Factories with overhead busway need to feed small machines from any point along it. They need a fusible busway plug-in unit: a box that plugs onto the live busway and supplies one branch circuit through a switch and fuses. One electrician mounts it from a lift. Afterwards it is switched from the floor with a hook stick, and its position must be readable from there.

The unit must not plug in reversed. Earth must connect before the phases. While it is on, the door must stay shut and the unit must stay on the busway; with the door open, it must not switch on. A qualified person may override the door lock with a tool. Fuses are changed by hand, with their clips dead. Off and the door must both be padlockable.

It is a mid-priced product for dry indoor use, at 3,000 a year.

The busway is given, subject to a check on a sample. Its housing is 115 mm over two lips, each 19 mm deep. Four 6.35 mm tabs start level with the lips' front edges, at 9.5 and 28.5 mm either side of centre, in alternate rows 49 mm apart. A hole for a 10 mm pin lies 69.5 mm from the tabs' centre along the busway.

| Item | Target or limit |
|---|---|
| Supply | 240 V, 60 Hz, 30 A, three phases and neutral |
| Fault current | 200 kA; class R fuses only, 14.3 × 50.8 mm |
| Length along busway | 380 mm |
| Width, handle moving | 290 mm |
| Projection before the lips | 265 mm |
| Reach behind the lips' front | 90 mm |
| Mass | 11 kg |
| Switching force | 150 N |
| Hand pull on handle or door | 150 N |
| Open gap per pole | 12 mm in total |
| Load wires | 14 to 8 AWG, 38 mm bending room |
| Conduit | trade sizes 3/4, 1 and 1-1/2 |
| Padlock shackle | 8 mm |
| Heating, insulation | UL 857 |

## Design

**What the brief settles first**

Three cases size the mechanical parts:

- A 150 N pull on the handle's long eye, 135 mm from its pivot, gives 20 Nm at the stops.
- A 150 N pull near the door's top edge acts 269 mm above the hinge. If the door hook holds alone, 169 mm above the hinge, it carries 150 × 269/169 = 239 N.
- The bolts that clamp the unit to the busway load its hangers far more than its weight does.

Electrically, 30 A is modest. The hard points are breaking it cleanly at any hand speed and keeping people away from the line side.

**From tab to load wire**

The current runs from stab through a lead, line jaw, blade, load jaw and fuse to the lug. The neutral runs unswitched to its own insulated lug.

| Choice | Taken | Alternative | Why it loses |
|---|---|---|---|
| Order | Switch, then fuses | Fuses first | The clips would stay live when off |
| Layout | Switch and fuses in line | Fuses in front of the switch | It fits in depth (open blades stay 58 mm behind the door's face, a fuse deck takes 31 mm), but the deck bars the way to the switch, and the length limit does not call for it |
| Blade | Bridges two jaws | Hinged at one end | The hinge must carry current, and there is one break instead of two |
| Drive | Spring throws the blades | Handle moves the blades | A slow hand would hold the arc |
| Mounting | Four bolted hooks | Spring catches | A catch needs play to snap, and the plug would move by it |

The in-line layout gives a 278 mm body, which the length limit allows. Poles stand 38 mm apart with barriers between them. An earthed steel shield covers the line side while fuses are changed.

**Breaking current at any hand speed**

The handle turns an arm whose fork swings a bail through 40°. A torsion spring between bail and rotor passes centre and throws the rotor through 50°. It also holds both end positions. After some lost motion, the drive plate's notch lets the hand break a stuck blade loose.

The spring has 4.5 mm wire, a 36 mm mean coil diameter and 4.35 turns. Its peak push is estimated at 200 N. At that moment the line between its pins passes 23 mm from the bail's pivot. With a 0.9 ratio to the handle, that needs 200 × 23 × 0.9/135 = 31 N at the long eye. At the short eye, 57 mm from the pivot, it is 200 × 23 × 0.9/57 = 73 N, both before friction.

When open, each blade stands 28 mm from its line jaw and 4.7 mm from its load jaw: 33 mm in series. The steel arc plates therefore go at the line jaw, where the long arc is drawn.

**Plugging in earth first, one way round**

Each stab is two copper halves with a 5.5 mm gap, so a 6.35 mm tab spreads them. Steel leaves supply the force, because soft copper would not keep it.

The guide pin is 80 mm long and leads the stabs by 14 mm. If the unit is reversed, the pin meets solid housing. Arched springs on two earthed plates touch the lips 21 mm before the unit is home; the stabs touch the tabs at 12 mm.

Four M6 bolts draw hooks behind the lips. At 2.5 Nm each pulls 2.5/(0.2 × 0.006) = 2.1 kN. The bolts lean 20° so that each is in line with its claw and is pulled without bending.

**One bail works three interlocks**

- A guard on the bail holds the door hook for about 36 of the 40°. The blades are estimated to part by 30.5°.
- A pin on the bail lowers a slide over the housing wall when the switch is on.
- With the door open, a sprung pawl stands in the bail's path. Both are 3 mm plates, and with all play taken up they alone would overlap sideways by an estimated 1 mm, too little to keep the fuses dead. A 3 mm pad welded to the pawl's outer side therefore doubles the width of its stop face. If the pawl leans inward, the pad covers the bail's full thickness. Outward, the pad meets the body's wall after 0.25 mm, and the bail can move 0.25 mm the other way, which leaves 3 − 0.25 − 0.25 = 2.5 mm engaged.

A slotted screw swings the door hook aside for authorised opening.

**Admitting only class R fuses**

The lower clip has a fork that enters the groove of a class R cap. A plain cap rests on the fork and, while the fuse is level, stays about 1 mm clear of the clip's legs. A tilted fuse comes closer, so this needs a test.

**Materials and processes at 3,000 a year**

Sheet parts do not justify dies at this volume. The small copper and bronze parts do, with up to eight in each unit.

| Pieces | Material | Process | Demand on shape |
|---|---|---|---|
| Body | S235, 1.5 mm | Turret punch, fold, powder coat | Clinch nuts for threads in thin sheet |
| Door | DC01, 1.5 mm | Turret punch, curl, fold, powder coat | Pegs clear of the bends |
| End plates, shield | S235, DC01 | Laser; bend where needed; powder coat | Holes clear of bends |
| Levers, rails, hooks | S355, 2 to 12 mm | Laser; bend or drill where needed; mostly zinc | Inside bend radius of one thickness |
| Hubs, trunnion, rotor end | 11SMnPb30 | Turn, then mill or drill; zinc | Round stock, simple flats |
| Staked pins | C10C | Cold head, cut clip grooves, zinc | Stepped round shapes |
| Bases, rotor, cheeks | BMC | Compression mould | Draft, no undercuts |
| Stabs, blades, links | Copper ETP | Blank, form where needed, silver or tin | Constant thickness |
| Jaws, fuse clips, ground springs | Phosphor bronze | Blank, form, silver or tin | Generous bends |
| Lugs | Aluminium 6101-T6 | Saw from extrusion, drill, tap, tin | One section |
| Toggle spring | Spring steel | Bend wire | Coil without an arbor |

BMC suits the bases because it insulates and stays stiff near hot fuses. Fuses, screws, clinch nuts, washers, rivets and wire are bought.

Powder coat insulates too, so the faces of the earth joints are masked before coating: under the earth lug and the arched springs, and where the body meets its end plates, shield and earth plates.

**Order of assembly**

1. Press the nuts into the body and stake its rear pins. Bolt the leads to the stabs on the bench, then fit the plug and earth plates.
2. Fit the neutral base and earth lug.
3. Build the complete switch outside the box, screw it in and connect its leads from the front.
4. Fit the bail's pivots, slide, pawl and pointer.
5. Add the top plate with its handle and catch, then the bottom plate.
6. Fit the shield, fuses, door, hanger rails and hooks.

**Check against the brief**

| Target | Verdict |
|---|---|
| Length 380 mm | Met: 339 mm over the handle |
| Width 290 mm | Met: 262 mm, with handle sweep and pointer screws |
| Projection 265 mm | Met: 237 mm, to the tip of the door catch, which stands 26 mm in front of the door |
| Reach 90 mm | Met: 80 mm |
| Mass 11 kg | To be weighed; estimate 9.5 kg |
| Switching force 150 N | To be tested; estimates are 31 N at the long eye and 73 N at the short one, before friction |
| Hand pull 150 N | To be tested; the door hook reaches 186 MPa against a 355 MPa yield |
| Open gap 12 mm | Met: 33 mm per pole |
| Load wires | Bore met: 6.5 mm. Bending room missed at worst: 38.5 mm from the neutral lug's bore to the end plate, the shortest, less 3 × 0.25 mm play in the screw holes, is 37.75 mm; the lugs must sit higher |
| Conduit | Met: one entry of each size |
| Padlocks | Met: 9 mm holes at the handle, 8.3 mm in the door catch |
| Earth first, no reversal | To be tested on a sample busway; earth joints between painted parts are masked before coating |
| Interlocks, position reading | To be tested; with all play taken up, the pawl still covers 2.5 mm of the bail's 3 mm |
| 30 A, 200 kA, UL 857 | To be tested; the 8.4 mm² leads carry 3.6 A/mm² |
| Mounting by one electrician, fuse change by hand | Not shown; the hold of the hooks while their bolts are slack and the pull on a fuse must be worked out, then tried |
| Mid price | Not costed |

**Weak spots**

- The busway profile is unconfirmed. An error there moves the stabs, hooks and slide.
- The 2 mm hanger rails limit the bolts to 2.5 Nm, so installers need a torque driver. An ordinary spanner could bend them overhead, so the laser that cuts the rails also engraves 2.5 Nm beside each bolt, 8 mm high and facing the installer. That the rails stand even this isn't shown: each bolt pulls 2.1 kN on the web, 8.75 mm from the flange that bears on the lip. This bending must be worked out before release, and the rails thickened if they yield.
- The toggle spring floats without an arbor. Its stress is estimated at up to 1,160 MPa with curvature, so it needs a life test.
- Jaws and blades need contact grease to keep their drag low.
- Each knockout has one size, and the 3/4 entry is only in the left wall.

design.py (build123d, millimetres) builds the pieces and their assembly, and ends with product, the parts list, where each made piece names the folder of its shop programs. Its other words: bodies: what moves as one, the first standing still; joins: how the copies of a body hold; joints: a tree, each at 0 in the pose drawn; after: joints that move first; stops: copies that meet at the end of a range; loops: pins that close a linkage; couples: gears, screws, belts and cables; followers: pushed along until they touch; springs: their two ends; order: each copy with the way it comes from, and how far; show: about six seconds of the product at work; stands: false if it is held, hung or bolted down; mounted: what a wall, door or bench holds; along: threaded on before the wire is fixed; pushed: stays until it is moved on; part_of: the larger machine; yearly: how many are made in a year; spec: the ratings, loads, sizes and flows of such a product; aside: pushed off its place meanwhile; tools: tool points with their payload; harnesses: wires and cables with their ends, holds and runs, cut to length. Part 1 of 2:

FILE: design.py
"""Fusible busway plug-in unit: 30 A, 240 V, three poles and neutral. It stands switched on."""
from itertools import cycle, pairwise
from math import atan2, copysign, cos, degrees, dist, radians, sin, tan

from build123d import *


def polar(radius, angle, centre=(0, 0)):
    return centre[0] + radius * cos(radians(angle)), centre[1] + radius * sin(radians(angle))


def heading(start, end):
    return degrees(atan2(end[1] - start[1], end[0] - start[0]))


def swung(edge, reach, angle):
    """How far aside a lever's edge stands at this reach, once it has turned."""
    return edge / cos(radians(angle)) + reach * tan(radians(angle))


def about(width, centre=0):
    return centre - width / 2, centre + width / 2


def both(*points):
    """A right half, completed by its mirror image."""
    return [(-x, y) for x, y in reversed(points)] + list(points)


# Stock and fits
SHEET, PLATE, LEVER, STRIP, FLOOR = 1.5, 2, 3, 0.8, 4
PLAY, RUNNING, SPACER, DRAFT = 0.25, 0.3, 3, 1
PIN, TENON, TENON_HOLE, PIVOT_HOLE, STAKE, TAIL = 8, 6, 6.1, 8.3, 1.8, 2.8
DRIVE_PIN, DRIVE_TENON_HOLE, RUN_OUT, DRILL_POINT = 10, 8.1, 1.6, 1.5
M4_HOLE, M5_HOLE, M6_HOLE, M4_CLINCH, M5_CLINCH, RIVET_HOLE, EYE = 4.5, 5.5, 7.5, 5.4, 6.4, 4.1, 3
WAVE, CONICAL, LOCK_WASHER, HUB_WASHER, STUD_FOOT = 0.5, 1, 1.6, 2, 0.8

# Box: x across, y from the door's face to the busway, z along the busway
SIDE, BACK, MID, HEIGHT, LIP = 119, 163, 160, 278, 17
LOW, HIGH, WALL, INSIDE = MID - HEIGHT / 2, MID + HEIGHT / 2, SIDE - SHEET, BACK - SHEET
TOP = HIGH + SHEET
PLATE_SCREWS = [(x, y) for x in (-109, 109) for y in (36, 128)]
KNOCKOUT_H = 1
# The turret strikes no form within a form, so each knockout has one ring, and the small size is in the left wall
KNOCKOUTS = [(1, (123, 65), 50.4), (1, (62, 65), 34.9), (-1, (62, 65), 28.2)]  # side, place, conduit 1-1/2, 1 and 3/4 inch
SPARE_HOLES = [(89, 161), (93, 149)]
APRON_Y, SHIELD_SCREWS, SHIELD_EAR, SHIELD_X, SHIELD_FLOOR = 8, [(-60, 285), (60, 285)], (19, 192), 108, 149

# Door and its catches
DOOR_X, DOOR_Z, DOOR_MID, RIM = 122, 143, MID + 0.5, 14
KNUCKLE, KNUCKLE_W, HINGE_W, HINGES = 2.75, 20, 40, (-68, 68)
HINGE = (19, LOW - SHEET - PLATE - KNUCKLE)
PEGS, SPARE_PEGS, PEG, PEG_H = [(46, 124), (46, 155), (97.5, 155)], [(94, 38), (94, 275)], 5, 0.7
RELEASE, RELEASE_SWING, KEEPER, HOOK_W, HOOK_EDGE, HOOK_Z, BARB = (67, 123), 12, 41.5, 16, 29.5, 61, (7, 37.5)
CATCH, CATCH_SWING, TONGUE, CATCH_TAIL, CATCH_ANCHOR = (15, 30), 12, (-18, -3.5), (-28, 16.5), -13
UNDER_TOP = HIGH - SPACER - PLAY - LEVER

# Handle and pointer
HANDLE, HANDLE_ON, HANDLE_SWING = (-54, 73), -10, 45
HUB_D, HUB_T, JOURNAL, HUB_TENON, HUB_FLATS, HUB_BOLT, SEAT = 34, 5, 30, 26, 16, 11, 2.6
JOURNAL_L = SHEET + SPACER + 2 * PLAY
HUB_BOLTS = [(0, -HUB_BOLT), (0, HUB_BOLT)]
HUB_TOP = TOP + PLAY + HUB_T
CHANNEL_X, CHANNEL_W, CHANNEL_H, JOGGLE, EYES = 17.5, 42, 23.5, 5, (-57, 135)
SHACKLE, SHACKLE_Y, SHACKLE_Z, PADLOCK_RIVETS = 9, 9, 320, [(-47, -7), (-47, 7)]
LEG_HOLE, LEG_HOLE_Z = 12, SHACKLE_Z - HUB_TOP - PLATE
POINTER_T, POINTER_ON = 2.5, 79

# Toggle mechanism: places are (y, z), angles run from +y toward +z
BAIL, BAIL_SWING, BAIL_X = (79, 203), 40, WALL - SPACER - PLAY - LEVER
ROTOR, ROTOR_SWING, SHAFT, SHAFT_FLATS = (110, 159), 50, 18, 10
CROSSBAR_D, CROSSBAR_R, CROSSBAR_ON = 12, 50, 90 - BAIL_SWING / 2
ARM_T, ARM_R, ARM_W, ARM_TAIL, ARM_STOP, ARM_ON = 4, 45, 46, 20, 30, 180 - HANDLE_SWING / 2
DRIVE_ON, CRANK_ON = heading(BAIL, ROTOR) - BAIL_SWING / 2, heading(ROTOR, BAIL) - ROTOR_SWING / 2
CRANK_R, STOP_R, STOP_ON, LATCH_R, LATCH_ON, LOBE, LIFT_R = 55, 24, 180 - ROTOR_SWING / 2, 55, 228, 8, 60
GUARD_R, GUARD_W, GUARD_H, GUARD_ON = 44, 34, 20, 190
ANCHOR_R, ANCHOR_LEAD, KICK_R, CRANK_TAIL = 45, 5, 66, 10
ANCHOR = polar(ANCHOR_R, DRIVE_ON + ANCHOR_LEAD, BAIL)
LATCH, LIFTER = polar(LATCH_R, LATCH_ON, BAIL), polar(LIFT_R, -BAIL_SWING, BAIL)
CRANK_PIN, STOP_PIN = polar(CRANK_R, CRANK_ON, ROTOR), polar(STOP_R, STOP_ON, ROTOR)
WIRE, COIL_R, COIL_PITCH, COILS, LOOP_R, SPRING_ROOM, PRELOAD = 4.5, 18, 4.7, 4.35, 6.75, 30, 33
COIL_H, LEG_ANGLE = COILS * COIL_PITCH, 180 * (COILS % 1)
SPRING_LEG = swung(dist(ANCHOR, CRANK_PIN) / 2, LOOP_R - COIL_R, LEG_ANGLE)
CRANK_X, LOOP_SEAT = SPRING_ROOM - BAIL_X, round((SPRING_ROOM - COIL_H - COIL_PITCH) / 2, 1)
TRUNNION, TRUNNION_L, TRUNNION_POINT, TRUNNION_SCREWS = 12, 10, 1.5, [(0, -12), (0, 12)]
PAWL, PAWL_SWING, PAWL_TAIL, PAWL_ANCHOR = (19, 141), 15, (30, 118), (94, 118)
LOBE_OFF = polar(LATCH_R, LATCH_ON + BAIL_SWING, BAIL)
PAWL_REACH, PAWL_ON = dist(PAWL, LOBE_OFF), heading(PAWL, LOBE_OFF) - PAWL_SWING
LIFT, SLIDE_Y, SLIDE_STUDS, FORK_X, FORK_W = BAIL[1] - LIFTER[1], BACK + SPACER + PLAY, [(67, 75), (67, 175)], 102.5, 24
PAWL_SPRING = dict(wire=0.6, outer=6, fitted_length=59)
CATCH_SPRING = dict(wire=0.8, outer=6, fitted_length=32)

# Staked pins: (diameter, length) steps from the shoulder
SHORT_PIN, GUIDE_PIN, GUIDE_POINT = [(DRIVE_PIN, 15)], [(DRIVE_PIN, 80)], 3
PIVOT, GROOVE = (PIN, SPACER + LEVER + 2 * PLAY), (7, 1)  # groove for a DIN 6799 clip
SPRING_PIN = [(DRIVE_PIN, LOOP_SEAT), (PIN, COIL_PITCH), GROOVE, (PIN, 1.5)]
SLIDE_STUD, SHOULDER_RIVET = [PIVOT, GROOVE, (PIN, 1.5)], [PIVOT, (16, 2)]
RELEASE_SCREW, RELEASE_FLATS, RELEASE_SLOT = [(PIN, SHEET + 2 * PLAY), (10, 2.5)], 4.5, 1.2
RELEASE_TOP = sum(length for _, length in RELEASE_SCREW)

# Switch and fuses
POLE, BASE_Y, BASE_X, BASE_Z, LINK_W, CLIP_W = 38, 126, 71, (57, 252), 13, 12
POLES = (POLE, 0, -POLE)
LUG_Z, LOW_CLIP, HIGH_CLIP, LOAD_JAW, LINE_JAW, TERMINAL = 79, 101.5, 132.5, 185, 216, 242
JAW_T, JAW_W, RIB, RIB_GAP, RIB_H, BARRIER, POCKET = 0.6, 13.4, 2.5, 13.6, 6, 28, 10
FUSE_D, FUSE_L, FUSE_CAP, FUSE_H = 14.3, 50.8, 12.7, 17  # UL 248-12 class R, 250 V, 30 A
FUSE_GROOVE, FUSE_NECK, REJECT = 4, (9.9, 2), 8.4  # the class R groove: from the cap's end, its size, from the clip
FUSE_Z = LOW_CLIP - REJECT - FUSE_GROOVE + FUSE_L / 2
CHUTE_W, CHUTE_L, CHUTE_Z, TAB_W, ARC_PLATES, MOUTH = 22, 26, 219, 8, (27, 34, 41), 7
LINK_TAB_W, LINK_TAB_Z = 5, 7.5
FRAME_X, FRAME_FOOT, FRAME_TAB = 74, (87, 62), (65, 55)
FRAME_SCREWS, BASE_SCREWS = ([(i * x, ROTOR[1] + k * z) for i in (1, -1) for k in (1, -1)] for x, z in (FRAME_FOOT, FRAME_TAB))
ROTOR_X, COLLAR, SHANK, SHANK_GROOVE = FRAME_X - 0.4, 24, (14, 22), (11, 2)
END_L, END_THREAD = -CRANK_X - LEVER - ROTOR_X, 11
LINK_L, LUG_L, LUG_H, LUG_TANG, LUG_SCREW, LUG_BORE = LOW_CLIP - LUG_Z, 12, 18, 3, 13, (6.5, 8)
LINK_STUD, LUG_THREAD, LUG_SEAT = LINK_L / 2, 12, 13.5
NUT_ROWS = LUG_Z, LOW_CLIP, HIGH_CLIP, TERMINAL
STUD_ROWS = LUG_Z + LINK_STUD, HIGH_CLIP + LINK_STUD, LOAD_JAW - LINK_STUD, TERMINAL - LINK_STUD
NEUTRAL, NEUTRAL_H, NEUTRAL_ROOM, NEUTRAL_EARS, EARTH = (-88, 78.5), 16, (37, 13), both((13, -26)), (88, 82.7)
EARTH_PEGS, EARTH_PEG_H = [(x, EARTH[1] - LUG_SCREW) for x in about(LINK_W + PEG + 0.4, EARTH[0])], 0.85
NUT_PLATE, BOX_STUD, DOOR_STUD = (8, 12, 4), (28, 62), (-10, 42)
NEUTRAL_SCREWS = [(NEUTRAL[0] + x, NEUTRAL[1] + z) for x, z in NEUTRAL_EARS]

# Busway side: a housing 115 wide with four tabs 6.35 thick, 57 across and in rows 49 apart
BUSWAY, BUSWAY_LIP = 115, (211, 230)  # width over its two lips, and their front and rear edges
STAB_Z, STAB_W, TAIL_W, STAB_BOLT = 221.5, 20, 14, -13
STABS = [(28.5, 24.5), (9.5, -24.5), (-9.5, 24.5), (-28.5, -24.5)]  # phases A, B, C and neutral
STAB_RIVETS, STAB_SCREWS, WINDOW = [(13, -5), (13, 5)], [(x, z) for x in (-30, 30) for z in (-54, 54)], (92, 90)
GUIDE_Z, GROUND_X, GROUND_Z, GROUND_H = 291, 63, 261, 62
GROUND_SCREWS, GROUND_RIVET = [(78, -19), (78, 19)], (110, 16)
LEAF_T, LEAF_W, LEAF_BOW, LEAF_FOOT, LEAF_SLOT = 1, 24, 50, 81, 12
RAIL_W, RAIL_H, RAIL_WEB, RAIL_SCREWS = 178, 19.5, 166, [(x, 144) for x in (-75, 0, 75)]
BOLT_X, BOLT_Y, BOLT_ANGLE, BOLT_SEAT, SEAT_TUBE = 79, RAIL_WEB + PLATE / 2, 20, 5, (12, 2)
HOOK_FOOT, HOOK_TRAVEL, HOOK_TILT, HANGER_T, HANGER_THREAD, HANGER_WASHER = 14, (-4, 2), 11, 12, 19, 1.5
BACK_SCREWS = [(x, STAB_Z + z) for x, z in STAB_SCREWS] + [(x, GROUND_Z + z) for x, z in both(*GROUND_SCREWS)]


def section(t, points, radii):
    """Bent sheet seen on edge, from the corners and radii of its middle line."""
    ways = [(Vector(b) - Vector(a)).normalized() for a, b in pairwise(points)]
    mitres = [Vector(0, 0, t / 2).cross(a + b) / (1 + a.dot(b)) for a, b in pairwise([ways[0], *ways, ways[-1]])]
    faces = {side: [Vector(p) + side * m for p, m in zip(points, mitres)] for side in (1, -1)}
    with BuildSketch() as sketch:
        with BuildLine():
            for side, (here, *corners, end) in faces.items():
                for corner, (a, b), radius in zip(corners, pairwise(ways), cycle(radii)):
                    reach = (radius - side * copysign(t / 2, a.cross(b).Z)) * tan(radians(a.get_angle(b)) / 2)
                    flat = Line(here, corner - a * reach)
                    here = TangentArc(flat @ 1, corner + b * reach, tangent=a) @ 1
                Line(here, end)
            for k in (0, -1):
                Line(faces[1][k], faces[-1][k])
        make_face()
    return sketch.sketch


def fold(plane, span, t, *points, radii=None):
    """Adds a bent strip that reaches over span, square to the plane; the inside radius is one thickness as a rule."""
    with BuildSketch(plane.offset(span[0])) as sketch:
        add(section(t, points, radii or [1.5 * t]))
    extrude(sketch.sketch, span[1] - span[0], dir=plane.z_dir)


def block(x, y, z, mode=Mode.ADD):
    with Locations((sum(x) / 2, sum(y) / 2, sum(z) / 2)):
        Box(*(abs(b - a) for a, b in (x, y, z)), mode=mode)


def boss(plane, d, span, *points, mode=Mode.ADD):
    with Locations(plane.offset(sum(span) / 2)), Locations(*points or [(0, 0)]):
        Cylinder(d / 2, abs(span[1] - span[0]), mode=mode)


def pierce(plane, d, *points, span=(-400, 400)):
    boss(plane, d, span, *points, mode=Mode.SUBTRACT)


def cored(d, z, depth, *points):
    """Moulded holes, opening upward from z."""
    with BuildSketch(Plane.XY.offset(z)) as sketch, Locations(*points):
        Circle(d / 2)
    extrude(sketch.sketch, depth, taper=-DRAFT, mode=Mode.SUBTRACT)


def blind_m6(plane, depth):
    """A tapped hole under the plane, with the tap drill's run-out and point."""
    pierce(plane, 6, span=(-depth, 0))
    pierce(plane, 5, span=(-depth - RUN_OUT, 0))
    with Locations(plane.offset(-depth - RUN_OUT)):
        Cone(0, 2.5, DRILL_POINT, align=(Align.CENTER, Align.CENTER, Align.MAX), mode=Mode.SUBTRACT)


def bar(start, end, width, mode=Mode.ADD):
    with Locations((Vector(start) + Vector(end)) / 2):
        SlotCenterToCenter(dist(start, end), width, rotation=heading(start, end), mode=mode)


def holes(d, *points):
    with Locations(*points):
        Circle(d / 2, mode=Mode.SUBTRACT)


def double_d(d, flats, angle=0):
    with BuildSketch() as sketch:
        Circle(d / 2)
        Rectangle(2 * d, flats, rotation=angle, mode=Mode.INTERSECT)
    return sketch.sketch


def hub_seat(angle):
    return double_d(HUB_TENON + 0.2, HUB_FLATS + 0.15, angle)


def off(point, origin):
    return point[0] - origin[0], point[1] - origin[1]


# ---- Box and door

def make_body():
    x, y, bend = SIDE - SHEET / 2, BACK - SHEET / 2, 2 * SHEET
    low, high = about(HEIGHT - SHEET, MID)
    with BuildPart() as body:
        fold(Plane.XZ, (4 - BACK, -SHEET), SHEET, (SIDE - LIP, low), (x, low), (x, high), (SIDE - LIP, high))
        mirror(about=Plane.YZ)
        fold(Plane.XY, (LOW + bend, HIGH - bend), SHEET, *both((x, y), (x, SHEET)))
        block(about(2 * (SIDE - bend - 1)), (INSIDE, BACK), (LOW, HIGH))
        for side, at, d in KNOCKOUTS:  # each is sheared part way in, and stays shut
            boss(Plane.YZ, d, (side * SIDE, side * (WALL - KNOCKOUT_H)), at)
            pierce(Plane.YZ, d, at, span=(side * SIDE, side * (SIDE - KNOCKOUT_H)))
        pierce(Plane.XY, M5_CLINCH, *PLATE_SCREWS)
        pierce(Plane.YZ, M4_HOLE, SHIELD_EAR)
        pierce(Plane.YZ, 3.5, PAWL_ANCHOR, *SPARE_HOLES, span=(0, SIDE))
        pierce(Plane.YZ, TENON_HOLE, PAWL, span=(0, SIDE))
        pierce(Plane.YZ, JOURNAL + RUNNING, BAIL, span=(0, SIDE))
        pierce(Plane.YZ, TRUNNION + 0.2, BAIL, span=(-SIDE, 0))
        pierce(Plane(AT_TRUNNION), M4_CLINCH, *TRUNNION_SCREWS, span=(-SHEET, 0))
        pierce(Plane.XZ, M5_CLINCH, *BACK_SCREWS, *NEUTRAL_SCREWS)
        pierce(Plane.XZ, M5_HOLE, *FRAME_SCREWS)
        pierce(Plane.XZ, DRIVE_TENON_HOLE, (0, GUIDE_Z))
        pierce(Plane.XZ, TENON_HOLE, *SLIDE_STUDS)
        pierce(Plane.XZ, M4_CLINCH, EARTH)
        boss(Plane.XZ, PEG, (-BACK, EARTH_PEG_H - INSIDE), *EARTH_PEGS)  # they keep the earth lug from turning
        pierce(Plane.XZ, PEG, *EARTH_PEGS, span=(-BACK, EARTH_PEG_H - BACK))
        block(about(WINDOW[0]), (INSIDE, BACK), about(WINDOW[1], STAB_Z), Mode.SUBTRACT)
        block(about(5, FORK_X), (INSIDE, BACK), about(FORK_W + LIFT + 3, LIFTER[1] + LIFT / 2), Mode.SUBTRACT)
    return body.part


def make_end_plate(front=3.5):
    with BuildPart() as plate:
        block(about(2 * SIDE), (front, BACK), (0, SHEET))
        pierce(Plane.XY, M5_HOLE, *PLATE_SCREWS)
        pierce(Plane.XY, M5_CLINCH, *RAIL_SCREWS)
    return plate.part


def make_top_plate():
    y = APRON_Y + SHEET / 2
    slot = CATCH[0] - swung(-TONGUE[0], CATCH[1] - APRON_Y, CATCH_SWING), CATCH[0] + TONGUE[1]
    with BuildPart() as plate:
        add(make_end_plate(APRON_Y + 2 * SHEET))
        fold(Plane.YZ, about(190), SHEET, (20, SHEET / 2), (y, SHEET / 2), (y, -23))  # apron for shield and catch
        block(slot, (0, APRON_Y + 4), (-7, SHEET), Mode.SUBTRACT)
        pierce(Plane.XZ, M5_CLINCH, *[(x, z - HIGH) for x, z in SHIELD_SCREWS])
        pierce(Plane.XZ, EYE, (CATCH_ANCHOR, -8))
        pierce(Plane.XY, TENON_HOLE, CATCH)
        pierce(Plane.XY, JOURNAL + RUNNING, HANDLE)
        pierce(Plane(Pos(*HANDLE) * Rot(Z=HANDLE_ON + HANDLE_SWING)), RIVET_HOLE, *PADLOCK_RIVETS)
    return plate.part


def knuckle(t, width, way):
    """Three quarters of a turn round the hinge pin, from the top toward +y or -y."""
    with BuildPart() as curl:
        boss(Plane.YZ, 2 * (KNUCKLE + t), about(width))
        pierce(Plane.YZ, 2 * KNUCKLE)
        block(about(width), (0, -way * 10), (0, 10), Mode.SUBTRACT)
        block(about(width), (0, -way * 10), (KNUCKLE, KNUCKLE + t))
    return curl.part


def make_door():
    x, z, y, bend = DOOR_X - SHEET / 2, DOOR_Z - SHEET / 2, SHEET / 2, 2 * SHEET
    low, high = about(2 * z, DOOR_MID)
    with BuildPart() as door:
        fold(Plane.XY, about(2 * (DOOR_Z - bend), DOOR_MID), SHEET, *both((x, y), (x, RIM)))
        fold(Plane.YZ, about(2 * (DOOR_X - bend)), SHEET, (RIM, low), (y, low), (y, high), (RIM, high))
        for side in (1, -1):  # the rims run on to close the corners
            block(about(SHEET, side * x), (bend + 1, RIM), about(2 * (DOOR_Z - SHEET - 0.4), DOOR_MID))
            block(about(2 * (DOOR_X - SHEET)), (bend + 1, RIM), about(SHEET, DOOR_MID + side * z))
        with Locations(*[(x, *HINGE) for x in HINGES]):
            add(knuckle(SHEET, KNUCKLE_W, 1))
        block((-16, 12), (0, bend + 0.5), (UNDER_TOP - 1.2, DOOR_MID + DOOR_Z), Mode.SUBTRACT)
        pierce(Plane.XZ, 11, RELEASE)
        boss(Plane.XZ, PEG, (-SHEET - PEG_H, 0), *PEGS, *SPARE_PEGS)
        pierce(Plane.XZ, PEG, *PEGS, *SPARE_PEGS, span=(-PEG_H, 0))
    return door.part


def make_hinge_leaf():
    with BuildPart() as leaf:
        add(knuckle(PLATE, HINGE_W, -1))
        block(about(HINGE_W), (0, 26), (KNUCKLE, KNUCKLE + PLATE))
        block(about(KNUCKLE_W + 0.8), about(14), about(14), Mode.SUBTRACT)
    return leaf.part


def make_keeper():
    """Carries the release screw inside the door; its slot stops the door hook and takes the pull"""
    y, z = SHEET / 2, KEEPER - SHEET / 2
    with BuildPart() as keeper:
        fold(Plane.YZ, (-29, 42), SHEET, (y, -14), (y, z), (14, z))
        block((-swung(HOOK_W / 2, KEEPER, RELEASE_SWING), HOOK_EDGE), (0, 4), (KEEPER - 4, KEEPER), Mode.SUBTRACT)
        pierce(Plane.XZ, PIVOT_HOLE)
        pierce(Plane.XZ, PEG + 0.2, *[off(peg, RELEASE) for peg in PEGS])
        pierce(Plane.XY, EYE, (33, 9))
    return keeper.part


def make_door_hook():
    """Its barb stands behind the latch plate's guard; the long ramp lets it latch again while the switch is on"""
    (depth, y), back, root = BARB, 9, 20
    with BuildPart() as hook:
        fold(Plane.YZ, (back, HOOK_EDGE), PLATE, (1, KEEPER), (1, HOOK_Z), (root, HOOK_Z))
        with BuildSketch(Plane.XZ):
            Circle(HOOK_W / 2)
            Polygon((-HOOK_W / 2, 0), (HOOK_W / 2, 0), (HOOK_EDGE, 30), (HOOK_EDGE, 56), (back, 56), (-HOOK_W / 2, 48), align=None)
            add(double_d(TENON_HOLE, RELEASE_FLATS + 0.1, 90), mode=Mode.SUBTRACT)
            holes(EYE, (3, 20))
        extrude(amount=-PLATE)
        with BuildSketch(Plane.XY.offset(HOOK_Z)):
            Polygon((back, root), (HOOK_EDGE - depth, root), (HOOK_EDGE - depth, y), (HOOK_EDGE, y), (HOOK_EDGE, y + 1.5),
                    (21, 60), (17, 60), (back, y + 4), align=None)
        extrude(amount=PLATE / 2, both=True)
    return hook.part


def make_catch():
    left, right = TONGUE
    with BuildPart() as catch:
        with BuildSketch() as plan:
            Polygon((left, 0), (left, -62), (1, -33), (1, -30.5), (right, -30.5), (right, 0), align=None)
            fillet(plan.vertices().sort_by(Axis.Y)[0], 2.5)
            bar((-9, 0), (0, 0), 18)
            for start, end in pairwise([(-9, 0), (-9, CATCH_TAIL[1]), CATCH_TAIL]):  # tail for the spring
                bar(start, end, 10)
            holes(PIVOT_HOLE, (0, 0), (-10.5, -36))
            holes(EYE, CATCH_TAIL)
        extrude(amount=LEVER)
    return catch.part


def make_shield():
    """Front and floor wall the line side off from the fuses"""
    y, x, floor = APRON_Y - SHEET / 2, WALL - SHEET / 2, about(SHEET, SHIELD_FLOOR)
    with BuildPart() as shield:
        fold(Plane.YZ, about(2 * SHIELD_X), SHEET, (y, 230), (y, 174), (50, SHIELD_FLOOR), (INSIDE - 5, SHIELD_FLOOR))
        block(about(2 * (WALL - 2 * SHEET)), about(SHEET, y), (203, 291))
        fold(Plane.XY, (203, 225), SHEET, *both((x, y), (x, 26)))
        for side in (1, -1):
            block(about(SHEET, side * x), (11, 26), (185, 203))
            pierce(Plane.YZ, M4_CLINCH, SHIELD_EAR, span=(side * SHIELD_X, side * SIDE))
        frame = about(3 * PLATE, FRAME_X + PLATE / 2)
        for across, edge in ((-SHIELD_X, frame[1]), BASE_Y - BARRIER - 4), (frame, 72), ((-SHIELD_X, -61), 72):
            block(across, (edge, INSIDE), floor, Mode.SUBTRACT)  # room for the base, the frame and the crank
        block((RELEASE[0] - 7, RELEASE[0] + HOOK_EDGE + 3), about(SHEET, y), about(15, RELEASE[1] + HOOK_Z + 4), Mode.SUBTRACT)
        pierce(Plane.XZ, M5_HOLE, *SHIELD_SCREWS)
    return shield.part


# ---- Pins: each stands on a tenon that is spun over after fitting

def staked(steps, grip, blank):
    with BuildPart() as pin:
        z = 0
        for d, length in steps:
            boss(Plane.XY, d, (z, z + length))
            z += length
        shoulder = steps[0][0]
        boss(Plane.XY, shoulder - PIN + TENON, (-grip - (TAIL if blank else 0), 0))
        if not blank:
            boss(Plane.XY, shoulder, (-grip - STAKE, -grip))
            fillet(pin.edges().sort_by(Axis.Z)[0], 1.3)
    return pin.part


def make_short_pin(blank=False):
    return staked(SHORT_PIN, LEVER, blank)


def make_spring_pin(blank=False):
    return staked(SPRING_PIN, LEVER, blank)


def make_slide_stud(blank=False):
    return staked(SLIDE_STUD, SHEET, blank)


def make_shoulder_rivet(blank=False):
    return staked(SHOULDER_RIVET, SHEET, blank)


def make_guide_pin(blank=False):
    with BuildPart() as pin:
        add(staked(GUIDE_PIN, SHEET, blank))
        chamfer(pin.edges().sort_by(Axis.Z)[-1], GUIDE_POINT)
    return pin.part


def make_release_screw(blank=False):
    with BuildPart() as screw:
        add(staked(RELEASE_SCREW, PLATE, blank))
        for side in (1, -1):
            block((side * RELEASE_FLATS / 2, side * PIN), about(PIN), (-10 if blank else -PLATE, 0), Mode.SUBTRACT)
        block(about(1.5), about(12), about(2 * RELEASE_SLOT, RELEASE_TOP), Mode.SUBTRACT)
    return screw.part


# ---- Handle and pointer

def make_hub():
    with BuildPart() as hub:
        boss(Plane.XY, HUB_D, (0, HUB_T))
        boss(Plane.XY, JOURNAL, (-JOURNAL_L, 0))
        with BuildSketch(Plane.XY.offset(-JOURNAL_L)):
            add(double_d(HUB_TENON, HUB_FLATS))
        extrude(amount=-SEAT)
        pierce(Plane.XY, 6)
        pierce(Plane.XY, 5, *HUB_BOLTS)
    return hub.part


def make_trunnion():
    """The bail's left pivot, screwed on from outside; the drive plate floats along it"""
    with BuildPart() as trunnion:
        boss(Plane.XY, HUB_D, (0, HUB_T))
        boss(Plane.XY, TRUNNION, (-TRUNNION_L, 0))
        chamfer(trunnion.edges().sort_by(Axis.Z)[0], TRUNNION_POINT)
        pierce(Plane.XY, M4_HOLE, *TRUNNION_SCREWS)
    return trunnion.part


def make_handle_bar():
    z, half = LEVER / 2, CHANNEL_W / 2
    with BuildPart() as handle:
        fold(Plane.XZ, about(CHANNEL_W), LEVER, (-80, z + JOGGLE), (-13, z + JOGGLE), (4, z), (160, z))
        with BuildSketch():
            bar((EYES[0], 0), (EYES[1], 0), 36)
            Polygon((EYES[0], -18), (-20, -half), (20, -half), (EYES[1], -18),
                    (EYES[1], 18), (20, half), (-20, half), (EYES[0], 18), align=None)
            holes(22, *[(x, 0) for x in EYES])
            with Locations((0, half)):
                Rectangle(2 * CHANNEL_X - LEVER, 20, mode=Mode.SUBTRACT)
        extrude(amount=10, mode=Mode.INTERSECT)
    return handle.part


def make_channel(drilled=True):
    x, z = CHANNEL_X, LEVER / 2
    with BuildPart() as channel:
        fold(Plane.XZ, about(CHANNEL_W), LEVER, (-x, CHANNEL_H + JOGGLE), (-x, z), (x, z), (x, CHANNEL_H))
        pierce(Plane.XY, M5_HOLE, *HUB_BOLTS)
        for side in (1, -1) if drilled else ():
            pierce(Plane.YZ, LEG_HOLE, (-side * SHACKLE_Y, LEG_HOLE_Z), span=(0, side * 30))
    return channel.part


def make_lock_plate():
    with BuildPart() as plate:
        fold(Plane.XZ, about(CHANNEL_W), PLATE, (-23, 27), (-23, 1), (17, 1))
        fillet(plate.edges().filter_by(Axis.X).group_by(Axis.Z)[-1], 4)
        pierce(Plane.XY, M5_HOLE, *HUB_BOLTS)
        pierce(Plane.YZ, SHACKLE, *both((SHACKLE_Y, SHACKLE_Z - HUB_TOP)))
    return plate.part


def make_padlock_bracket():
    with BuildPart() as bracket:
        fold(Plane.XZ, about(38), PLATE, (-56, 1), (-36, 1), (-36, 30))
        fillet(bracket.edges().filter_by(Axis.X).group_by(Axis.Z)[-1], 4)
        pierce(Plane.XY, RIVET_HOLE, *PADLOCK_RIVETS)
        pierce(Plane.YZ, SHACKLE, *both((SHACKLE_Y, SHACKLE_Z - TOP)))
    return bracket.part


def make_pointer():
    with BuildPart() as pointer:
        with BuildSketch() as plan:
            Polygon((-19, -18), (20, -18), (58, 0), (20, 18), (-19, 18), align=None)
            fillet(plan.vertices(), 1)
            holes(9, (0, 0))
            with PolarLocations(HUB_BOLT, 4):
                Circle(M5_HOLE / 2, mode=Mode.SUBTRACT)
        extrude(amount=POINTER_T)
    return pointer.part


# ---- Mechanism

def make_stop_plate():
    x, gap = ARM_STOP - LEVER / 2, 2 * swung(ARM_TAIL / 2, ARM_STOP, HANDLE_SWING / 2)
    with BuildPart() as plate:
        fold(Plane.XZ, about(114), LEVER, (-26, -LEVER / 2), (x, -LEVER / 2), (x, -15))
        block((ARM_STOP - 7, ARM_STOP), about(gap), (-15, 0), Mode.SUBTRACT)
        pierce(Plane.XY, JOURNAL + RUNNING)
    return plate.part


def make_arm():
    """Its fork straddles the crossbar; its tail meets the stop plate."""
    z, y = -ARM_T / 2, (HANDLE[1] - BAIL[0]) / cos(radians(HANDLE_SWING / 2))
    with BuildPart() as arm:
        fold(Plane.XZ, about(ARM_W), ARM_T, (0, z), (ARM_R, z), (ARM_R, -52))
        with BuildSketch():
            Circle(ARM_W / 2)
            Rectangle(ARM_STOP + 8, ARM_TAIL, align=(Align.MAX, Align.CENTER))
        extrude(amount=-ARM_T)
        with BuildSketch():
            add(hub_seat(HANDLE_ON - ARM_ON))
        with BuildSketch(Plane.YZ.offset(ARM_R - z)):
            bar((y, -41), (y, -60), 2 * swung(CROSSBAR_D / 2, ARM_T / 2, HANDLE_SWING / 2) + 2 * PLAY)
        extrude(amount=-ARM_T, mode=Mode.SUBTRACT)
    return arm.part


def make_crossbar():
    """Welded between the drive plate and the latch plate, it makes the bail."""
    with BuildPart() as crossbar:
        boss(Plane.YZ, CROSSBAR_D, about(2 * (BAIL_X + LEVER)))
    return crossbar.part


def make_drive_plate():
    """It charges the toggle spring, whose pin leads: the blades are thrown open before the wide notch would force them."""
    ahead, aside = polar(dist(BAIL, ROTOR), BAIL_SWING / 2)
    notch = 2 * (aside + swung(CRANK_TAIL / 2, KICK_R - ahead, (BAIL_SWING - ROTOR_SWING) / 2) + 2 * PLAY)
    z, crossbar = LEVER / 2, polar(CROSSBAR_R, CROSSBAR_ON - DRIVE_ON)
    with BuildPart() as plate:
        with BuildSketch():
            Polygon((0, -25), (56, -35), (56, 35), (0, 25), align=None)
            bar((0, 0), crossbar, 50)
            holes(TRUNNION + RUNNING, (0, 0))
            holes(DRIVE_TENON_HOLE, polar(ANCHOR_R, ANCHOR_LEAD))
            holes(CROSSBAR_D + 0.2, crossbar)
        extrude(amount=LEVER)
        fold(Plane.XZ, about(70), LEVER, (56, z), (KICK_R + z, z), (KICK_R + z, SPRING_ROOM + 2 * LEVER + 1.5))
        block((KICK_R, KICK_R + LEVER), about(notch), (SPRING_ROOM + 1, 50), Mode.SUBTRACT)
    return plate.part


def make_latch_plate():
    """Its guard holds the door's hook until the last 4 degrees before off; a lobe meets the pawl, a pin works the slide."""
    z, crossbar, latch, lifter = LEVER / 2, polar(CROSSBAR_R, CROSSBAR_ON), off(LATCH, BAIL), off(LIFTER, BAIL)
    with BuildPart() as plate:
        with BuildSketch():
            Circle(21)
            for end, width in (crossbar, 24), (latch, 2 * LOBE), (lifter, 22):
                bar((0, 0), end, width)
            holes(DRIVE_TENON_HOLE, lifter)
            holes(CROSSBAR_D + 0.2, crossbar)
        extrude(amount=LEVER)
        fold(Plane.XZ.rotated((0, 0, GUARD_ON)), about(GUARD_W), LEVER, (0, z), (GUARD_R + z, z), (GUARD_R + z, -GUARD_H))
        with BuildSketch():
            add(hub_seat(POINTER_ON))
        extrude(amount=LEVER, mode=Mode.SUBTRACT)
    return plate.part


def make_crank():
    stop = polar(STOP_R, STOP_ON - CRANK_ON)
    with BuildPart() as crank:
        with BuildSketch():
            for end, width in ((CRANK_R, 0), 27), (stop, 18), ((-24, 0), CRANK_TAIL):
                bar((0, 0), end, width)
            add(double_d(SHAFT + 0.2, SHAFT_FLATS + 0.15, 90 - CRANK_ON), mode=Mode.SUBTRACT)
            holes(DRIVE_TENON_HOLE, (CRANK_R, 0), stop)
        extrude(amount=LEVER)
    return crank.part


def make_toggle_spring():
    """Pushes the bail's and the crank's pins apart, so that it throws the rotor once it is past centre."""
    with BuildPart() as coil:
        with BuildLine():
            leg = PolarLine(polar(COIL_R, LEG_ANGLE - 90), SPRING_LEG, LEG_ANGLE)
            JernArc(leg @ 1, leg % 1, LOOP_R, 270)
        with BuildSketch(Plane(leg @ 0, z_dir=leg % 0)):
            Circle(WIRE / 2)
        arm = sweep(mode=Mode.PRIVATE)
        with Locations(Rot(Y=0), Rot(Y=180)), Locations((0, 0, COIL_H / 2)):
            add(arm)
        with Locations((0, 0, -(COIL_H + COIL_PITCH) / 2)):
            add(ring(2 * COIL_R - COIL_PITCH, 2 * COIL_R + COIL_PITCH, COIL_H + COIL_PITCH))
    return coil.part


def make_pawl():
    """The open door lets its strut rise in front of the bail, which bars switching on."""
    reach = PAWL_REACH
    with BuildPart() as pawl:
        with BuildSketch():
            with Locations(Rot(Z=PAWL_ON)):
                Polygon((0, -7), (reach - 12, -13), (reach + 2, -11), (reach + 2, -LOBE),
                        (reach - LOBE - 1, -LOBE), (reach - LOBE - 1, 4), (0, 4), align=None)
            Circle(10)
            bar((0, 0), off((SHEET + 4, 175), PAWL), 8)
            bar((0, 0), off(PAWL_TAIL, PAWL), 10)
            holes(PIVOT_HOLE, (0, 0))
            holes(EYE, off(PAWL_TAIL, PAWL))
        extrude(amount=LEVER)
    return pawl.part


def make_pawl_pad():
    """Widens the pawl's end out to the wall, so that the bail cannot slip past it sideways; drawn from the lobe's centre"""
    with BuildPart() as pad:
        with BuildSketch():
            Polygon((-24, -11), (2, -11), (2, -LOBE), (-LOBE - 1, -LOBE), (-LOBE - 1, 4), (-24, 4), align=None)
        extrude(amount=LEVER)
    return pad.part


def make_slide():
    """Busway interlock: while the switch is on, its notch is down over the wall of the busway's housing."""
    y, hook = LEVER / 2, 52
    with BuildPart() as slide:
        fold(Plane.XY, about(FORK_W), LEVER, (92, y), (FORK_X, y), (FORK_X, LIFTER[0] - SLIDE_Y - 7))
        fold(Plane.XY, (-138, 21), LEVER, (79, y), (hook, y), (hook, 22))
        block((70, FORK_X - 4.5), (0, LEVER), (-40, FORK_W / 2))
        block(about(LEVER, hook), (20, 88), (-40, 10))
        block(about(LEVER, hook), (BUSWAY_LIP[0] - SLIDE_Y - 2, BUSWAY_LIP[1] - SLIDE_Y + 2), (-40, -8), Mode.SUBTRACT)
        with BuildSketch(Plane.XZ.offset(-LEVER)):
            for x, z in SLIDE_STUDS:
                bar(*[(x, end) for end in about(LIFT - RUNNING, z - LIFTER[1] - LIFT / 2)], PIVOT_HOLE)
        with BuildSketch(Plane.YZ.offset(FORK_X - y)):
            bar((BAIL[0] + LIFT_R + 1 - SLIDE_Y, 0), (-90, 0), DRIVE_PIN + RUNNING)
        extrude(amount=LEVER, mode=Mode.SUBTRACT)
    return slide.part


def make_spring(wire, outer, fitted_length):  # an extension spring, hooked into an eye at each end
    return ring(outer - 2 * wire, outer, fitted_length)


# ---- Switch and fuse holders

def make_frame():
    x, foot, tab = FRAME_X + 1, INSIDE - ROTOR[0] - 1, BASE_Y + FLOOR - ROTOR[0] + 1
    with BuildPart() as frame:
        fold(Plane.XY, about(140), PLATE, (x, tab + 3), (x, foot), (96, foot))
        for side in (1, -1):
            fold(Plane.XY, about(20, side * FRAME_TAB[1]), PLATE, (58, tab), (x, tab), (x, tab + 10))
            block(about(PLATE, x), (0, foot - 6), about(10, side * 70), Mode.SUBTRACT)  # clear of the neutral link
            pierce(Plane.XZ, M4_HOLE, (FRAME_TAB[0], side * FRAME_TAB[1]))
            pierce(Plane.XZ, M5_CLINCH, (FRAME_FOOT[0], side * FRAME_FOOT[1]))
        with BuildSketch(Plane.YZ.offset(FRAME_X)):
            Polygon((-34, -20), (tab + 3, -36), (tab + 3, 36), (-34, 20), align=None)
            holes(SHAFT + RUNNING, (0, 0))
            ends = [polar(STOP_R, 180 + side * (ROTOR_SWING / 2 - degrees(RUNNING / 2 / STOP_R))) for side in (1, -1)]
            SlotArc(Edge.make_three_point_arc(ends[0], (-STOP_R, 0), ends[1]), DRIVE_PIN + RUNNING, mode=Mode.SUBTRACT)
        extrude(amount=PLATE)
    return frame.part


def make_switch_base():
    length, middle = BASE_Z[1] - BASE_Z[0], sum(BASE_Z) / 2
    with BuildPart() as base:
        with BuildSketch(Plane.XY.offset(-FLOOR)), Locations((0, middle)):
            RectangleRounded(2 * BASE_X, length, 4)
        extrude(amount=FLOOR, taper=DRAFT)
        with BuildSketch(), Locations((0, middle)), GridLocations(POLE, 0, 4, 1):  # barriers between the poles
            Rectangle(3.5, length - 4)
        extrude(amount=BARRIER, taper=DRAFT)
        with BuildSketch(), Locations((0, CHUTE_Z - CHUTE_L / 2 - 2)):  # a wall before the line jaws lets only the blades in
            Rectangle(3 * POLE, 3)
            with GridLocations(POLE, 0, 3, 1):
                Rectangle(MOUTH, 3, mode=Mode.SUBTRACT)
        extrude(amount=BARRIER, taper=DRAFT)
        with BuildSketch(), Locations(*[(x, z) for x in POLES for z in (LUG_Z, LOW_CLIP, HIGH_CLIP, LOAD_JAW, LINE_JAW)]):
            with GridLocations(RIB_GAP + RIB, 0, 2, 1):  # ribs keep lugs, clips and jaws from turning
                Rectangle(RIB, CLIP_W)
        extrude(amount=RIB_H, taper=DRAFT)
        with BuildSketch(Plane.YZ):  # room for the rotor, at the line terminals, and for fingers beside the fuses
            for z, floor, half in (ROTOR[1], 3, 13), (BASE_Z[1], 14, 18), ((LOW_CLIP + HIGH_CLIP) / 2, 10, 8):
                with Locations((z, 0)):
                    Polygon(*both((half, floor), (half + 3, BARRIER + 1)), align=None)
        extrude(amount=BASE_X, both=True, mode=Mode.SUBTRACT)
        with BuildSketch(Plane.XY.offset(-FLOOR)), Locations(*[(x, CHUTE_Z) for x in POLES]), GridLocations(CHUTE_W + SHEET, 0, 2, 1):
            Rectangle(SHEET + 0.3, CHUTE_L + 0.3)
        extrude(amount=FLOOR, taper=-DRAFT, mode=Mode.SUBTRACT)
        cored(M4_HOLE, -FLOOR, FLOOR, *BASE_SCREWS, *[(x, z) for x in POLES for z in STUD_ROWS])
        # Nuts and screw heads of the current joints bear on the links, clear of the plastic
        cored(POCKET, -FLOOR, FLOOR, *[(x, z) for x in POLES for z in (*NUT_ROWS, LOAD_JAW, LINE_JAW)])
    return base.part


def make_blade():
    with BuildPart() as blade:
        with BuildSketch(Plane.YZ):
            with Locations((0, 29)):
                RectangleRounded(12, 70, 3)
            holes(6, (0, 0))  # the rotor's resin keys through it
        extrude(amount=PLATE / 2, both=True)
    return blade.part


def make_rotor_end(tapped=True):
    """Steel journal and seat for the crank; its knurled, grooved shank is moulded into the rotor."""
    (d, length), (root, width) = SHANK, SHANK_GROOVE
    with BuildPart() as end:
        boss(Plane.XY, d, (-length, -width))
        boss(Plane.XY, root, (-width, 0))
        boss(Plane.XY, SHAFT, (0, END_L))
        with BuildSketch(Plane.XY.offset(END_L)):
            add(double_d(SHAFT, SHAFT_FLATS))
        extrude(amount=SEAT)
        if tapped:
            blind_m6(Plane.XY.offset(END_L + SEAT), END_THREAD)
    return end.part


def rotor_inserts():
    return [left(-ROTOR_X, 0, 0) * make_rotor_end(tapped=False), *[Pos(X=x) * make_blade() for x in POLES]]


def make_rotor(inserts=True):
    r, collar = SHAFT / 2, COLLAR / 2
    with BuildPart() as rotor:
        with BuildSketch():
            Polygon((-ROTOR_X, 0), (FRAME_X + 5, 0), (FRAME_X + 4.8, r), (ROTOR_X, r), (ROTOR_X - 0.1, collar),
                    (ROTOR_X - 5, collar), (ROTOR_X - 6, r), (-POLE, r), (-POLE, collar), (0.1 - ROTOR_X, collar), (-ROTOR_X, r),
                    align=None)
            with Locations(*[(x, 0) for x in POLES]):
                Trapezoid(15, 12.5, 80, align=(Align.CENTER, Align.MIN))
        revolve(axis=Axis.X)
        if inserts:
            add(rotor_inserts(), mode=Mode.SUBTRACT)
    return rotor.part


def make_jaw():
    """Each leg presses the blade with about 7 N; both get contact grease."""
    x, grip = (JAW_W - JAW_T) / 2, (PLATE + JAW_T) / 2
    with BuildPart() as jaw:
        fold(Plane.XZ, about(CLIP_W), JAW_T, *both((x, JAW_T / 2), (x, 7), (grip, 14), (grip, 18), (3.5, 21)), radii=[2])
        pierce(Plane.XY, M4_HOLE, span=(0, JAW_T))
    return jaw.part


def make_nut_plate():
    """Too long to turn inside its jaw."""
    with BuildPart() as plate:
        Box(*NUT_PLATE, align=(Align.CENTER, Align.CENTER, Align.MIN))
        pierce(Plane.XY, 4)
    return plate.part


def clip_legs():
    r, wrap = (FUSE_D + STRIP) / 2, 18
    belly = (r / cos(radians(wrap)), FUSE_H)
    leg = (6.2, STRIP / 2), polar(4.4, 270 - wrap, belly), belly, polar(4.4, 90 + wrap, belly), (8.5, FUSE_H + 8)
    fold(Plane.XZ, about(CLIP_W), STRIP, *both(*leg), radii=[2, r, 2, 2, 2, 2, r, 2])
    pierce(Plane.XY, M4_HOLE)


def make_fuse_clip():
    with BuildPart() as clip:
        clip_legs()
        fold(Plane.YZ, about(6), STRIP, (3, STRIP / 2), (9, STRIP / 2), (9, 15), radii=[2.8])  # end stop
    return clip.part


def make_rejection_clip():
    """Its fork enters the groove of a class R cap, and holds a plain class H or K cap clear of the legs."""
    with BuildPart() as clip:
        clip_legs()
        fold(Plane.YZ, about(7), STRIP, (3, STRIP / 2), (REJECT, STRIP / 2), (REJECT, 8), radii=[2])
        with BuildSketch(Plane.XZ.offset(-REJECT)) as fork:
            with Locations((0, FUSE_H - 3)):
                Rectangle(17, 18)
            bar((0, FUSE_H), (0, 2 * FUSE_H), FUSE_NECK[0] + 0.7, Mode.SUBTRACT)
            fillet([v for k in (0, -1) for v in fork.vertices().group_by(Axis.Y)[k]], 1)
        extrude(amount=STRIP / 2, both=True)
    return clip.part


def make_link(length=LINK_L, far_hole=M4_CLINCH):
    """Clinch nuts take the contact screws; flush studs of its own hold it to the base."""
    with BuildPart() as link:
        with BuildSketch():
            with Locations((0, length / 2)):
                RectangleRounded(LINK_W, length + LINK_W, 2)
            holes(M4_CLINCH, (0, 0))
            holes(far_hole, (0, length))
            holes(4, *{(0, LINK_STUD), (0, length - LINK_STUD)})
        extrude(amount=PLATE)
    return link.part


def make_long_link():
    return make_link(LOAD_JAW - HIGH_CLIP, M4_HOLE)


def chute_plan(blank, length=CHUTE_L, tab=TAB_W):
    """A plate between the arc chute's cheeks, with two tabs that are spread outside them."""
    with BuildSketch() as plan:
        RectangleRounded(CHUTE_W, length, 1)
        Rectangle(CHUTE_W + 2 * SHEET + (2.4 if blank else 0), tab)
        if not blank:
            with GridLocations(CHUTE_W + 2 * SHEET + 1, 0, 2, 1):
                Rectangle(1, 1.2 * tab)
    return plan.sketch


def make_line_link(blank=False):
    jaw, terminal = (0, LINE_JAW - CHUTE_Z), (0, TERMINAL - CHUTE_Z)
    with BuildPart() as link:
        with BuildSketch():
            with Locations((0, LINK_TAB_Z)):
                add(chute_plan(blank, LINK_TAB_W + 3, LINK_TAB_W))
            with Locations(jaw):
                RectangleRounded(LINK_W, LINK_W, 2)
            bar(jaw, terminal, LINK_W)
            holes(M4_HOLE, jaw)
            holes(M4_CLINCH, terminal)
            holes(4, (0, STUD_ROWS[-1] - CHUTE_Z))
        extrude(amount=PLATE)
    return link.part


def make_arc_plate(blank=False):
    with BuildPart() as plate:
        with BuildSketch():
            add(chute_plan(blank))
            bar((0, -CHUTE_L), (0, 3), 6, Mode.SUBTRACT)
        extrude(amount=SHEET)
    return plate.part


def make_cheek():
    top = ARC_PLATES[-1] + 6
    with BuildPart() as cheek:
        with BuildSketch():
            with Locations((0, (top - FLOOR) / 2)):
                RectangleRounded(CHUTE_L, top + FLOOR, 1)
            with Locations((LINK_TAB_Z, PLATE / 2)):
                Rectangle(LINK_TAB_W + 0.1, PLATE + 0.1, mode=Mode.SUBTRACT)
            with Locations(*[(0, y + SHEET / 2) for y in ARC_PLATES]):
                Rectangle(TAB_W + 0.1, SHEET + 0.1, mode=Mode.SUBTRACT)
        extrude(amount=SHEET, taper=DRAFT)
    return cheek.part


def make_lug():
    with BuildPart() as lug:
        block(about(LINK_W), about(LUG_L, -LUG_SCREW), (0, LUG_H))
        block(about(LINK_W), (-LUG_SCREW, 6), (0, LUG_TANG))
        pierce(Plane.XZ, LUG_BORE[0], (0, LUG_BORE[1]))  # for 14 to 8 AWG
        for d, depth in (6, LUG_THREAD), (5, LUG_SEAT):  # the screw presses the wire on a flat seat in the bore's floor
            pierce(Plane.XY, d, (0, -LUG_SCREW), span=(LUG_H - depth, LUG_H))
        pierce(Plane.XY, M4_HOLE)
    return lug.part


def make_neutral_base():
    with BuildPart() as base:
        with BuildSketch(), Locations((0, NEUTRAL_EARS[0][1] / 2 - 2)):
            RectangleRounded(NEUTRAL_ROOM[0] + 10, 38, 4)
        extrude(amount=FLOOR, taper=DRAFT)
        with BuildSketch():
            RectangleRounded(NEUTRAL_ROOM[0] + 6, NEUTRAL_ROOM[1] + 6, 3)
        extrude(amount=NEUTRAL_H, taper=DRAFT)
        with BuildSketch():
            RectangleRounded(*NEUTRAL_ROOM, 2)
        extrude(amount=NEUTRAL_H - FLOOR, taper=DRAFT, mode=Mode.SUBTRACT)
        with BuildSketch(Plane.XY.offset(FLOOR)), Locations((-LINK_L / 2, -LUG_SCREW)), GridLocations(LINK_W + FLOOR, 0, 2, 1):
            Rectangle(FLOOR, LUG_L)  # ribs keep the lug and the link from turning
        extrude(amount=NEUTRAL_H + RIB_H - FLOOR, taper=DRAFT)
        with BuildSketch(Plane.XY.offset(NEUTRAL_H)), Locations((0, (LINK_W + RIB) / 2 + 0.1)):
            Rectangle(NEUTRAL_ROOM[0], RIB)
        extrude(amount=PLATE, taper=DRAFT)
        cored(M5_HOLE, 0, FLOOR, *NEUTRAL_EARS)
        cored(M4_HOLE, NEUTRAL_H - FLOOR, FLOOR, (0, 0))
        cored(POCKET, NEUTRAL_H - FLOOR, FLOOR, *both((LINK_L / 2, 0)))
    return base.part


# ---- Busway side

def make_stab_base():
    with BuildPart() as base:
        with BuildSketch():
            RectangleRounded(98, 124, 5)
        extrude(amount=-FLOOR, taper=DRAFT)
        with BuildSketch(Plane.XY.offset(-FLOOR)), Locations(*STABS):
            RectangleRounded(30, 37, 4)
        extrude(amount=-55, taper=DRAFT)
        with BuildSketch(Plane.XY.offset(-FLOOR - 55)), Locations(*STABS):
            RectangleRounded(23, 30, 2)
        extrude(amount=55, taper=DRAFT, mode=Mode.SUBTRACT)
        for inset, taper, mode in (1, DRAFT, Mode.ADD), (7, -DRAFT, Mode.SUBTRACT):  # a rim lines the wall's window
            with BuildSketch():
                RectangleRounded(WINDOW[0] - inset, WINDOW[1] - inset, 2)
            extrude(amount=5, taper=taper, mode=mode)
        with BuildSketch(), Locations(*STABS):
            RectangleRounded(6.4, TAIL_W + 7, 1.5)
        extrude(amount=-STAB_BOLT - 5, taper=DRAFT)
        with BuildSketch(), Locations(*STABS):
            Rectangle(2 * SHEET + 0.2, TAIL_W + 0.2)
        extrude(amount=10, both=True, taper=-0.6, mode=Mode.SUBTRACT)
        pierce(Plane.XY, M5_HOLE, *STAB_SCREWS)
    return base.part


def make_stab_half():
    x = SHEET / 2
    with BuildPart() as half:
        fold(Plane.XY, about(STAB_W), SHEET, (x, FLOOR), (x, 34), (3.5, 44), (3.5, 59), (7, 66))
        block((0, SHEET), (STAB_BOLT - 7, FLOOR), about(TAIL_W))
        pierce(Plane.YZ, M5_HOLE, (STAB_BOLT, 0))
        pierce(Plane.YZ, 3.1, *STAB_RIVETS)
    return half.part


def make_stab_spring():
    x = SHEET + STRIP / 2
    with BuildPart() as spring:
        fold(Plane.XY, about(STAB_W - 1), STRIP, (x, 7), (x, 21), (7.5, 33), (4.65, 55), radii=[4.5 * STRIP])
        pierce(Plane.YZ, 3.1, *STAB_RIVETS)
    return spring.part


def make_ground_plate():
    x, y = GROUND_X + LEVER / 2, LEVER / 2
    with BuildPart() as plate:
        fold(Plane.XY, about(GROUND_H), LEVER, (88, y), (x, y), (x, 119), polar(15.5, 30, (x, 119)))
        fillet(plate.edges().filter_by(Plane.XY).filter_by(lambda e: abs(e.length - LEVER) < 0.01).group_by(Axis.Y)[-1], 2)
        for window in (96, 104), about(13, GROUND_RIVET[0] - LEAF_FOOT - 4.5):
            block(about(LEVER, x), window, about(LEAF_SLOT, GROUND_RIVET[1]), Mode.SUBTRACT)
        pierce(Plane.YZ, RIVET_HOLE, GROUND_RIVET)
        pierce(Plane.XZ, M5_HOLE, *GROUND_SCREWS, span=(-LEVER, 0))
    return plate.part


def make_ground_spring():
    """An arch that the busway's lip presses in by 1.5; its foot bears on the plate, with a tongue in a window"""
    x = -LEAF_T / 2
    bow, foot = (BUSWAY / 2 - GROUND_X - 1.5 - x, -LEAF_BOW), (x, -LEAF_FOOT)
    with BuildPart() as spring:
        fold(Plane.XY, about(LEAF_W), LEAF_T, (x, 7), (x, -15), bow, foot, radii=[6])
        fold(Plane.XY, about(LEAF_SLOT - 0.6), LEAF_T, foot, polar(9, heading(bow, foot), foot))
        pierce(Plane.YZ, RIVET_HOLE)
    return spring.part


def make_rail(drilled=True):
    """The laser that cuts the blank also engraves 2.5 Nm beside each bolt hole, 8 high, on the side toward the installer"""
    z = PLATE / 2
    with BuildPart() as rail:
        fold(Plane.YZ, about(RAIL_W), PLATE, (134, z), (BOLT_Y, z), (BOLT_Y, RAIL_H - z), (218, RAIL_H - z))
        block(about(90), (178, 220), (0, RAIL_H), Mode.SUBTRACT)
        block(about(BUSWAY + 1), (BUSWAY_LIP[0], 220), (0, RAIL_H), Mode.SUBTRACT)  # the busway's edges sit in this step
        pierce(Plane.XY, M5_HOLE, *RAIL_SCREWS)
        if drilled:
            pierce(Plane.XZ, M6_HOLE, *both((BOLT_X, RAIL_H / 2)))
    return rail.part

def make_bolt_seat():
    """Mitred and welded to the rail, it aims the bolt at the hook's claw: tightened to 2.5 Nm, the bolt is only pulled"""
    d, wall = SEAT_TUBE
    with BuildPart() as seat:
        add(ring(d - 2 * wall, d, 2 * BOLT_SEAT))
        split(bisect_by=Plane(Pos(Z=BOLT_SEAT) * Rot(Y=BOLT_ANGLE)).offset(-PLATE / 2), keep=Keep.BOTTOM)
    return seat.part


def make_hanger_hook(tapped=True):
    """The claw lies on the bolt's axis, behind the busway's lip; its sloping back rides over the lip"""
    x, y, foot = BUSWAY / 2 + 0.5 - BOLT_X, BUSWAY_LIP[1] - BOLT_Y, polar(HOOK_FOOT, 90 + BOLT_ANGLE)
    with BuildPart() as hook:
        with BuildSketch() as plan:
            with Locations(Rot(Z=-BOLT_ANGLE)):
                Polygon(*[polar(side, BOLT_ANGLE, foot) for side in about(HANGER_T)], (x + 9, y - 12), (x + 9, y + 7),
                        (x + 1.5, y + 14), (x - 8, y + 1), (x - 8, y - 3), (x - 5, y - 3), (x - 5, y), (x, y), (x, y - 23), align=None)
            fillet(plan.vertices(), 1)
        extrude(amount=HANGER_T / 2, both=True)
        if tapped:
            blind_m6(Plane.XZ.offset(-HOOK_FOOT), HANGER_THREAD)
    return hook.part


# ---- Bought parts

def ring(bore, outside, t):
    with BuildPart() as part:
        boss(Plane.XY, outside, (0, t))
        pierce(Plane.XY, bore)
    return part.part


def hexagon(flats, z, height, mode=Mode.ADD):
    with BuildSketch(Plane.XY.offset(z)) as sketch:
        RegularPolygon(flats / 2, 6, major_radius=False)
    extrude(sketch.sketch, height, mode=mode)


def pan_screw(d, length):
    head, height = {4: (8, 3.1), 5: (9.5, 3.7)}[d]
    with BuildPart() as screw:
        boss(Plane.XY, head, (0, height))
        fillet(screw.edges().sort_by(Axis.Z)[-1], 0.55 * height)
        boss(Plane.XY, d, (-length, 0))
        for x, y in (d, 1), (1, d):
            block(about(x), about(y), (height / 2, height), Mode.SUBTRACT)
    return screw.part


def socket_screw(d, length, head, key):
    with BuildPart() as screw:
        boss(Plane.XY, d, (-length, 0))
        if head:
            boss(Plane.XY, head, (0, d))
        hexagon(key, d if head else 0, -2.7, Mode.SUBTRACT)
    return screw.part


def hex_bolt(d, length):
    with BuildPart() as bolt:
        hexagon(2 * d - 2, 0, d / 2 + 1)
        boss(Plane.XY, d, (-length, 0))
    return bolt.part


def nut(d, flats, height):
    with BuildPart() as part:
        hexagon(flats, 0, height)
        pierce(Plane.XY, d)
    return part.part


def clinch_nut(d, shank, body):
    with BuildPart() as part:
        boss(Plane.XY, body, (0, 2))
        boss(Plane.XY, shank, (-0.9, 0))
        pierce(Plane.XY, d)
    return part.part


def clinch_stud():
    with BuildPart() as stud:
        boss(Plane.XY, 4, (0, 10))
    return stud.part


def weld_stud():
    with BuildPart() as stud:
        boss(Plane.XY, 9, (0, STUD_FOOT))  # a bare seat for the ring lug
        boss(Plane.XY, 4, (0, 10))
    return stud.part
